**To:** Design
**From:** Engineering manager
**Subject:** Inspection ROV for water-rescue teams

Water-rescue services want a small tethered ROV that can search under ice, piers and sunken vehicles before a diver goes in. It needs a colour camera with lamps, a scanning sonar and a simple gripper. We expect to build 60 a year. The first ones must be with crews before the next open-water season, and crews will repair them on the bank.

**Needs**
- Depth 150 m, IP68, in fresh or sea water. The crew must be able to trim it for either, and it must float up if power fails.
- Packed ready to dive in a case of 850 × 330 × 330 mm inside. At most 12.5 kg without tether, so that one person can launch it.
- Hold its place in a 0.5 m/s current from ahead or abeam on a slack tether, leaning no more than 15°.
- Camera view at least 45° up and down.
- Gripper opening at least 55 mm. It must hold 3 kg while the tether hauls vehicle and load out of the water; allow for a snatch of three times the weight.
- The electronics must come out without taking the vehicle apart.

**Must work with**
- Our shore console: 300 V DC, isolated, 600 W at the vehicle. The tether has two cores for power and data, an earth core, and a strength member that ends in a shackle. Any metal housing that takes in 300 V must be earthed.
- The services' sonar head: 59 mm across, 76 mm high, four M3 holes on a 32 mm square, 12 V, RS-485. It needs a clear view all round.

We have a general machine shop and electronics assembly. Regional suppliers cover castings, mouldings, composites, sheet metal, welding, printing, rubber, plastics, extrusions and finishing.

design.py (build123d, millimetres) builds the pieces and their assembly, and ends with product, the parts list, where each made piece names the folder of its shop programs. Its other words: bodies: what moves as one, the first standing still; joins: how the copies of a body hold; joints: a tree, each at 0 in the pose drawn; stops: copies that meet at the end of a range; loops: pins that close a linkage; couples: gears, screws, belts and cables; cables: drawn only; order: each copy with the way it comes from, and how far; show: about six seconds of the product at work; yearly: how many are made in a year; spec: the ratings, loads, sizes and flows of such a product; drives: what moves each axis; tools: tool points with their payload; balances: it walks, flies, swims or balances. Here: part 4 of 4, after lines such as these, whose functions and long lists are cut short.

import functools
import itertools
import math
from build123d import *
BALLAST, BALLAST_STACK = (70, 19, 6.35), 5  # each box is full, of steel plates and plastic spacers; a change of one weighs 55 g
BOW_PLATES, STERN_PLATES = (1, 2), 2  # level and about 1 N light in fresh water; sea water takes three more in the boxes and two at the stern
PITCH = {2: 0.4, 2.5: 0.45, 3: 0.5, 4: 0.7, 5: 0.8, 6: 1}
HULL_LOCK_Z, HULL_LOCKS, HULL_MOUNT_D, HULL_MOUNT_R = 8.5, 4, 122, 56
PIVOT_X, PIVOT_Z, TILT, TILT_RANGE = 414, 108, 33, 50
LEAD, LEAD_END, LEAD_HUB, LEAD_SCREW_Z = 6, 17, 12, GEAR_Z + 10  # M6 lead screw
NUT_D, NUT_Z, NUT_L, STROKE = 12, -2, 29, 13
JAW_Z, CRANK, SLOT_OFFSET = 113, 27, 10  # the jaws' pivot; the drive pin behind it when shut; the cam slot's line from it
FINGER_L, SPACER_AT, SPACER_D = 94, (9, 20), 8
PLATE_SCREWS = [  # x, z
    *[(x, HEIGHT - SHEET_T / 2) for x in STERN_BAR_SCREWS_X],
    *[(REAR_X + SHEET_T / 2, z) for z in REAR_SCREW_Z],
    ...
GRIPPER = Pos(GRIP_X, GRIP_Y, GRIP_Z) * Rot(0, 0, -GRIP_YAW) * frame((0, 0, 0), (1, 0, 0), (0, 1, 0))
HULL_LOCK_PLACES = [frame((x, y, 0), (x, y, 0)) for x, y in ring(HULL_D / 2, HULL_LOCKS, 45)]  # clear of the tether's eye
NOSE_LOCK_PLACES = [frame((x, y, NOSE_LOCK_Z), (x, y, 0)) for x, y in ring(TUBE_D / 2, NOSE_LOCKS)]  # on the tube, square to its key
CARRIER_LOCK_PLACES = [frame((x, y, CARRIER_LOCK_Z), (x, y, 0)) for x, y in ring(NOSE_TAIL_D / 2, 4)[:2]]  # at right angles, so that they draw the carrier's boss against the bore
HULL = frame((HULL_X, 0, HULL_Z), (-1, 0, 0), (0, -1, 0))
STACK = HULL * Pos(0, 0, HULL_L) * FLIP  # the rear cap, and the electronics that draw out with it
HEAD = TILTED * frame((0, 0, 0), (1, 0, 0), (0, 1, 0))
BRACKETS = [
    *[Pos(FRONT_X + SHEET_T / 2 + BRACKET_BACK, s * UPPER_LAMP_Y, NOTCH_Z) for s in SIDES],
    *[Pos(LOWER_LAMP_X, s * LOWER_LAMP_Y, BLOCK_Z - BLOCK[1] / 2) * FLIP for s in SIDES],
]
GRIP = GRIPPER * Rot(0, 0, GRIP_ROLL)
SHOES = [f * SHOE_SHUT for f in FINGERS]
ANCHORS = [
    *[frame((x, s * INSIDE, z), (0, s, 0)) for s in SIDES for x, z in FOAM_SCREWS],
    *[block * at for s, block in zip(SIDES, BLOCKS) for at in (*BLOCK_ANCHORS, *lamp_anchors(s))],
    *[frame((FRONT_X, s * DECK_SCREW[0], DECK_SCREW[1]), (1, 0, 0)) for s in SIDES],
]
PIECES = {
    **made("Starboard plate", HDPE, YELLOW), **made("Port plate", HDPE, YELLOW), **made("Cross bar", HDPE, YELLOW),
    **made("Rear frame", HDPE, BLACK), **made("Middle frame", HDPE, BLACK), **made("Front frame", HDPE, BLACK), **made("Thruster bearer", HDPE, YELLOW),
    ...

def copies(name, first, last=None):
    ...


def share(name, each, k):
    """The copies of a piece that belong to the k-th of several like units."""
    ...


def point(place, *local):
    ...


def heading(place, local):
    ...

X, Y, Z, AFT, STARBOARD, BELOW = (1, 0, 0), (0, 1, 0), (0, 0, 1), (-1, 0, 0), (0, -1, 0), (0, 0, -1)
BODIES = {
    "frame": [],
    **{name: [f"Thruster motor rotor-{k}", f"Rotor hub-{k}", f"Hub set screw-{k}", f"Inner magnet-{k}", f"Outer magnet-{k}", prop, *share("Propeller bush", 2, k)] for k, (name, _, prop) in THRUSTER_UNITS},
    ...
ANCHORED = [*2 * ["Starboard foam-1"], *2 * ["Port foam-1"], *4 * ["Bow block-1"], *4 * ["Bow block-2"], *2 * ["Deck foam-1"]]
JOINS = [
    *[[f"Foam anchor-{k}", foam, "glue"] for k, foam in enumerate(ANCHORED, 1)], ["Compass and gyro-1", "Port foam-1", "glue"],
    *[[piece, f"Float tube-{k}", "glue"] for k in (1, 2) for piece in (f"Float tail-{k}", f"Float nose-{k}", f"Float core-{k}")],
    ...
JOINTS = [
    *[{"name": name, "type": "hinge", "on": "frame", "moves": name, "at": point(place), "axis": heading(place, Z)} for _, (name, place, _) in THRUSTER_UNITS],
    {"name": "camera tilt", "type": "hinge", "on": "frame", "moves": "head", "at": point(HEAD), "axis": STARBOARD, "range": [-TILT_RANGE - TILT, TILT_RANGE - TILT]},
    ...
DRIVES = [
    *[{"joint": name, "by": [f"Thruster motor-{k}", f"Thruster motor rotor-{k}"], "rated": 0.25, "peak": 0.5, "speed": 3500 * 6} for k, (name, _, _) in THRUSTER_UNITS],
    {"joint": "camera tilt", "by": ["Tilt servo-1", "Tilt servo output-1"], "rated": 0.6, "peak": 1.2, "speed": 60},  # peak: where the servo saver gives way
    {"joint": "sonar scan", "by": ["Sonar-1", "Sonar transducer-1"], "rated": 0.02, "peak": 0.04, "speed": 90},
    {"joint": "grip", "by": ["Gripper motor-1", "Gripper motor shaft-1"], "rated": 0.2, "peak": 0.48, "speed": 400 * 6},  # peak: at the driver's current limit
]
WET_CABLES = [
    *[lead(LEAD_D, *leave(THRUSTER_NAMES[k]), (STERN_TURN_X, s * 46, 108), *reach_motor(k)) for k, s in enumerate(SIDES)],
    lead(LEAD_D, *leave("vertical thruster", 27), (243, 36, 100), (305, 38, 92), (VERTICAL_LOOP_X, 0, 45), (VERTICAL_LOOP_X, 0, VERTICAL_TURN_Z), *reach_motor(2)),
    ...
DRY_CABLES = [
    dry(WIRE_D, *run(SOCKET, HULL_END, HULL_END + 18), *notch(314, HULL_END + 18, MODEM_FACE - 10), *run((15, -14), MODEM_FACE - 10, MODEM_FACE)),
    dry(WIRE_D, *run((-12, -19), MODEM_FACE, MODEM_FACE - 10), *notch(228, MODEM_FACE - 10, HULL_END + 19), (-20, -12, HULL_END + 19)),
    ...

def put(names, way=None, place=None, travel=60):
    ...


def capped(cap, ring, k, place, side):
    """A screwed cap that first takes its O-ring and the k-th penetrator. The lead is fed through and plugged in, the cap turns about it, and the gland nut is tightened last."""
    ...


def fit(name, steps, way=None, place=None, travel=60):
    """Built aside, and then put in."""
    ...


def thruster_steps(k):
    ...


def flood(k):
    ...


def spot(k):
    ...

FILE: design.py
def bracket_lamp(k):
    at = BRACKETS[k - 1]
    return [put(f"Lamp bracket-{k}", Z, at), put(share("Bracket screw", 2, k), Z, at), *flood(k + 2), put(f"Lamp nut-{k}", AFT, at, 12)]


def plate_screws(side, first, last):
    skip = len(PLATE_SCREWS) if side > 0 else 0
    return put(copies("Plate screw", skip + first, skip + last), (0, side, 0))


def anchors(foam):
    return [put(foam), *[put(f"Foam anchor-{k}", Z, at, 30) for k, (seat, at) in enumerate(zip(ANCHORED, ANCHORS), 1) if seat == foam]]


def side_steps(side, name, *inserts):
    k, inboard = 1 if side < 0 else 2, (0, -side, 0)
    return [
        put(f"{name} plate-1"), *fit(f"{name} buoyancy", [*anchors(f"{name} foam-1"), *inserts], inboard), plate_screws(side, 19, 20),
        *fit(f"bow block {k}", [*anchors(f"Bow block-{k}"), *bracket_lamp(k + 2)], inboard), plate_screws(side, 17, 18),
        *fit(f"thruster {k}", thruster_steps(k), inboard), plate_screws(side, 15, 16), put(share("Nozzle screw", 2, k), (0, side, 0)),
    ]


def ballast_steps():
    steel, spacers = iter(copies("Ballast", 1, sum(BOW_PLATES))), iter(copies("Ballast spacer", 1, 2 * BALLAST_STACK))
    return [put(next(steel if k < count else spacers), Z) for count in BOW_PLATES for k in range(BALLAST_STACK)]


def lock_screws(k, cap, ahead=0):
    """Each comes in from above or below, that far ahead of its hole."""
    ways = [Vector(heading(cap * place, Z)) for place in HULL_LOCK_PLACES]
    return [{"put": [screw], "path": [list(15 * way), *([[ahead, 0, 0]] if ahead else []), [0, 0, math.copysign(100, way.Z)]]} for screw, way in zip(share("Hull lock screw", HULL_LOCKS, k), ways)]


HULL_STEPS = [
    put("Hull tube-1"),
    *fit("front end", [put("Hull front cap-1"), put("Hull O-ring-1", AFT), put("Hull O-ring-2", AFT), put([*copies("Penetrator", 7, 14), *copies("Small penetrator", 1, 2), "Potted penetrator-1", "Depth sensor-1"], X),
                       put("Earth lug-3", AFT), put("Earth screw-3", AFT)], X),
    *lock_screws(1, HULL),
]

ELECTRONICS_STEPS = [
    put("Hull rear cap-1"), put("Hull O-ring-3", X), put("Hull O-ring-4", X), put(["Tether socket-1", "Vent plug-1"], AFT), put("Anode-1", AFT), put("Anode screw-1", AFT),
    put(copies("Earth lug", 1, 2), X), put(copies("Earth screw", 1, 2), X), put("Converter-1", X), put(copies("Converter screw", 1, 4), X),
    put(copies("Short standoff", 1, 4), X), put("Power board-1", X), put(share("Standoff", 4, 1), X),
    *fit("tray", [put("Driver tray-1"), put(copies("Thruster driver", 1, 4), X), put("Tether modem-1", AFT)], X),
    put(share("Standoff", 4, 2), X), put("Control board-1", X), put(copies("Board screw", 1, 4), X),
]

HEAD_STEPS = [
    put("Lamp plate-1"),
    *[step for k, (pin, side) in enumerate((("Drive pin-1", STARBOARD), ("Stop pin-1", Y)), 1)
      for step in fit(f"cheek {k}", [put(f"Head cheek-{k}"), put(pin, side), put(f"Tilt pin-{k}", side), put(f"Cheek set screw-{k}", BELOW, HEAD)], BELOW, HEAD)],
    put(copies("Cheek screw", 1, 4), Z, HEAD),
    *fit("camera", [
        put("Camera housing-1"), put("Camera-1", BELOW, HEAD, 90), put(copies("Camera screw", 1, 4), Z, HEAD), put("Dome O-ring-1", Z, HEAD), put("Dome-1", Z, HEAD), put("Dome bezel-1", Z, HEAD),
        put(copies("Bezel screw", 1, 6), Z, HEAD), *capped("Camera cap-1", "Camera O-ring-1", 5, HEAD, BELOW)], Z, HEAD, 110),
    put(copies("Housing screw", 1, 4), BELOW, HEAD), *flood(1), *flood(2), *[step for k in range(1, 5) for step in spot(k)], put(copies("Head lamp nut", 1, 6), BELOW, HEAD, 12),
    *fit("tilt drive", [
        put("Servo mount-1"), put(["Tilt servo-1", "Tilt servo output-1"], STARBOARD), put(copies("Servo screw", 1, 4), STARBOARD), put("Servo saver-1", Y), put("Saver screw-1", Y),
        put("Starboard arm-1", Y), put(copies("Mount screw", 1, 2), Y), put("Tilt bush-1", Y)], STARBOARD),
    *fit("port arm", [put("Port arm-1"), put("Tilt bush-2", STARBOARD)], Y),
]

THRUST_PAIRS = [[f"Thrust bearing {washer} washer-{k}" for washer in ("housing", "shaft")] for k in (1, 2)]

DRIVE_STEPS = [
    put("Motor carrier-1"), *fit("lead screw", [put("Lead screw-1"), put(THRUST_PAIRS[0], Z, GRIP)], BELOW, GRIP, 80), put(THRUST_PAIRS[1], Z, GRIP), put("Bearing nut-1", Z, GRIP),
    *fit("gripper motor", [put(["Gripper motor-1", "Gripper motor shaft-1"]), put("Gripper board-1", BELOW, GRIP)], BELOW, GRIP), put(copies("Carrier screw", 1, 4), Z, GRIP),
    put("Coupling set screw-1", X, GRIP), put("Drive nut-1", Z, GRIP), put("Push rod-1", Z, GRIP),
    *fit("gripper nose", [put("Gripper nose-1"), put("Nose O-ring-1", BELOW, GRIP), put("Rod O-ring-1", Z, GRIP), put("Rod O-ring-2", Z, GRIP), put("Rod buffer-1", Z, GRIP), put("Rod buffer-2", BELOW, GRIP, 80)], Z, GRIP, 100),
    *[put(f"Carrier lock screw-{k}", Z, GRIP * place) for k, place in enumerate(CARRIER_LOCK_PLACES, 1)],
]

GRIPPER_STEPS = [
    put("Gripper tube-1"), *fit("gripper drive", DRIVE_STEPS, Z, GRIP, 150), *[put(f"Nose lock screw-{k}", Z, GRIPPER * place) for k, place in enumerate(NOSE_LOCK_PLACES, 1)],
    *capped("Gripper cap-1", "Gripper O-ring-1", 6, GRIP, BELOW),
    put("Clevis-1", Z, GRIP), put("Jaw fork-1", Z, GRIP), put(copies("Fork screw", 1, 4), Z, GRIP), *fit("lower jaw", [put("Finger-3"), put("Cam shoe-3", X, GRIP)], Z, GRIP),
    *fit("upper jaw", [put("Jaw spacer-1"), put("Finger-1", AFT, GRIP), put("Spacer screw-2", AFT, GRIP), put("Finger-2", X, GRIP), put("Spacer screw-1", X, GRIP)], Y, GRIP),
    put(["Pivot pin-1", "Jaw pin-1"], X, GRIP), put("Cam shoe-1", AFT, GRIP), put("Cam shoe-2", X, GRIP), put(["Pin washer-1", "Pin washer-3"], X, GRIP), put(["Pin washer-2", "Pin washer-4"], AFT, GRIP),
    put(["Pin screw-1", "Pin screw-3"], X, GRIP), put(["Pin screw-2", "Pin screw-4"], AFT, GRIP),
]

BOW_STEPS = [
    put("Front frame-1"), *fit("thruster 3", thruster_steps(3), AFT), put([*share("Nozzle screw", 2, 3), *copies("Saddle screw", 1, 2)], X),
    *fit("deck", anchors("Deck foam-1"), Z, travel=90), put(copies("Deck screw", 1, 2), X), *bracket_lamp(1), *bracket_lamp(2),
    *fit("camera head", HEAD_STEPS, X), put(copies("Arm screw", 1, 4), AFT),
]

CORE_STEPS = [
    put("Middle frame-1"), *fit("hull", HULL_STEPS, X, travel=210), put(copies("Hull screw", 1, 4), X),
    *[step for k in (1, 2) for step in fit(f"float {k}", [put(f"Float tube-{k}"), put(f"Float tail-{k}", AFT), put(f"Float core-{k}", X, travel=340), put(f"Float nose-{k}", X)], AFT, travel=360)],
    *fit("stern", [put("Rear frame-1"), put("Stern bar-1", Z), put(copies("Stern bar screw", 1, 4), Z), put("Tether eye-1", AFT), put("Eye washer-1", X), put("Eye nut-1", X)], AFT),
    put(copies("Float washer", 1, 2), AFT), put(copies("Float screw", 1, 2), AFT),
    *fit("bow", BOW_STEPS, X, travel=180),
]

ORDER = [
    *CORE_STEPS,
    *fit("port side", side_steps(1, "Port", put("Compass and gyro-1", BELOW)), Y, travel=110), plate_screws(1, 1, 8),
    *fit("trim", [put("Cross bar-1"), put(copies("Trim screw", 1, 2), BELOW), *[put(f"Ballast-{sum(BOW_PLATES) + k + 1}", Z) for k in range(STERN_PLATES)], put(copies("Trim nut", 1, 2), Z)], BELOW), plate_screws(1, 9, 10),
    *fit("bearer", [put("Thruster bearer-1"), *fit("thruster 4", thruster_steps(4), X), put([*share("Nozzle screw", 2, 4), *copies("Saddle screw", 3, 4)], AFT)], BELOW, travel=110), plate_screws(1, 11, 12),
    *fit("floor", [put("Floor plate-1"), *ballast_steps(), put(copies("Ballast box", 1, 2), Z), put(copies("Ballast screw", 1, 4), Z), put("Gripper key-1", Z), *fit("gripper", GRIPPER_STEPS, Z),
                   put(copies("Gripper clamp", 1, 2), Z), put(copies("Clamp screw", 1, 4), BELOW)], BELOW),
    plate_screws(1, 13, 14), put("Belly guard-1", BELOW), put(copies("Guard screw", 3, 4), Y), put("Spur screw-1", BELOW), put("Spur nut-1", Z, travel=20),
    *fit("starboard side", side_steps(-1, "Starboard"), STARBOARD, travel=110), plate_screws(-1, 1, 14), put(copies("Guard screw", 1, 2), STARBOARD),
    *fit("sonar", [put("Sonar shelf-1"), put(["Sonar-1", "Sonar transducer-1"], Z), put(copies("Sonar screw", 1, 4), BELOW)], Z), put(copies("Shelf screw", 1, 2), STARBOARD),
    *fit("electronics", ELECTRONICS_STEPS, AFT, travel=180), *lock_screws(2, STACK, 26),  # last, once the wet units' leads are in
]

product = {
    "name": "Underwater inspection ROV",
    "yearly": 60,
    "balances": True,
    "pieces": PIECES,
    "bodies": BODIES,
    "joins": JOINS,
    "joints": JOINTS,
    "drives": DRIVES,
    "couples": [{"follows": "rod", "drive": "grip", "ratio": PITCH[LEAD] / 360, "between": ["Drive nut-1", "Lead screw-1"]}],
    "loops": [{"between": [f"shoe {k}", "rod"], "at": point(at), "axis": heading(GRIP, X)} for k, at in enumerate(SHOES, 1)],
    "stops": [{"joint": "rod", "at": 0, "between": ["Clevis-1", "Rod buffer-1"]}, {"joint": "rod", "at": STROKE, "between": ["Drive nut-1", "Rod buffer-2"]}],
    "tools": [{"on": "Finger-3", "at": point(GRIP, 0, 0, JAW_Z + FINGER_L - 15), "payload_kg": 3}],
    # Rails
    #   300 V, 2.5 A: from the console (fuse, insulation monitor and the latching stop that opens both poles) by the tether, its socket in the hull's rear cap and the modem's coupler to the converter.
    #   24 V, 25 A: the converter's output pins are soldered in the power board; from there four 10 A fused outputs to the thruster drivers and a 7 A one to the control board. At most 4 x 4.2 + 4.2 = 21 A are drawn.
    #   12 V, 2 A and 5 V, 2 A: switching regulators on the control board, the second for the servo alone. 3.3 V, 0.1 A: a linear regulator from the 12 V.
    #   Earth: the tether's third core to a toothed lug of its own on the hull's rear cap, and a bond between two more lugs from there to the front cap; the eight lock screws bond the tube.
    # Loads
    #   Four thruster motors, 24 V, 3.8 A at full thrust (4.8 A rated, 9.5 A peak in the phases at low speed): a 12 A driver each, which takes 4.2 A at most from the rail and coasts instead of braking into it,
    #     by its own cable with three phases and the Hall sensors; each driver takes a pulse command from the control board and stops 0.5 s after losing it.
    #   Gripper motor, 24 V, 0.65 A (1.5 A at the current limit): the H-bridge on its terminals; the gripper cable brings 24 V behind a 2 A fuse and two commands from the control board, which end after 2.5 s.
    #   Tilt servo and its potentiometer, 5 V, 1.8 A peak: pulse output of the control board, by the tilt cable.
    #   Camera, 12 V, 0.13 A behind a 0.5 A fuse: camera cable; its video goes over the control board to the modem.
    #   Sonar with its stepper and encoder, 12 V, 0.35 A behind a 0.75 A fuse: RS-485 port of the control board, by the sonar cable.
    #   Upper and lower lamps, 24 V, 0.9 A a string behind a 1.5 A fuse: a dimming switch each on the control board, its gate driven with 12 V, held to a fifth until the depth sensor is under water;
    #     the leads loop from lamp to lamp, are potted in the studs, and are joined by potted splices once the lamps are fitted.
    #   Depth sensor, and compass and gyro by its own cable behind a 0.125 A fuse, 3.3 V: I2C plugs of the control board. Modem, 12 V, 0.25 A: its serial port. Leak probe: two pads at its lowest edge.
    # Plugs on the control board: each unit's lead has a series or size of its own, and fits no other unit's socket; only the two lamp strings are alike.
    "cables": WET_CABLES + DRY_CABLES,
    "order": ORDER,
    "show": [
        {"light": True, "move": {"camera tilt": -TILT, "sonar scan": 90, "vertical thruster": 1080}, "seconds": 1},
        {"move": {"starboard thruster": -1440, "port thruster": 1440, "sonar scan": 180}, "seconds": 1, "steady": True},
        {"move": {"camera tilt": -TILT - 35, "lateral thruster": 1080, "grip": 360 * STROKE, "sonar scan": 360}, "seconds": 2},
        {"move": {"grip": 0, "starboard thruster": -2520, "port thruster": 2520}, "seconds": 2},
        {"move": {"camera tilt": 0, "vertical thruster": 0}, "seconds": 1.2},
    ],
    "spec": {"grams": 10500, "depth_m": 150, "volts": 300, "watts": 600, "ip": 68,
             "work": [{"drive": "grip", "by": "motor", "out": "rod", "travel": STROKE, "newtons": 700, "rated": 480}],  # at the current limit; the tips press with 175 N when shut, 75 half open and 35 wide open
             "loads": [{"on": "Tether eye-1", "newtons": 420, "way": AFT}]},  # a snatch of three times the vehicle and its payload, hauled out of the water
}
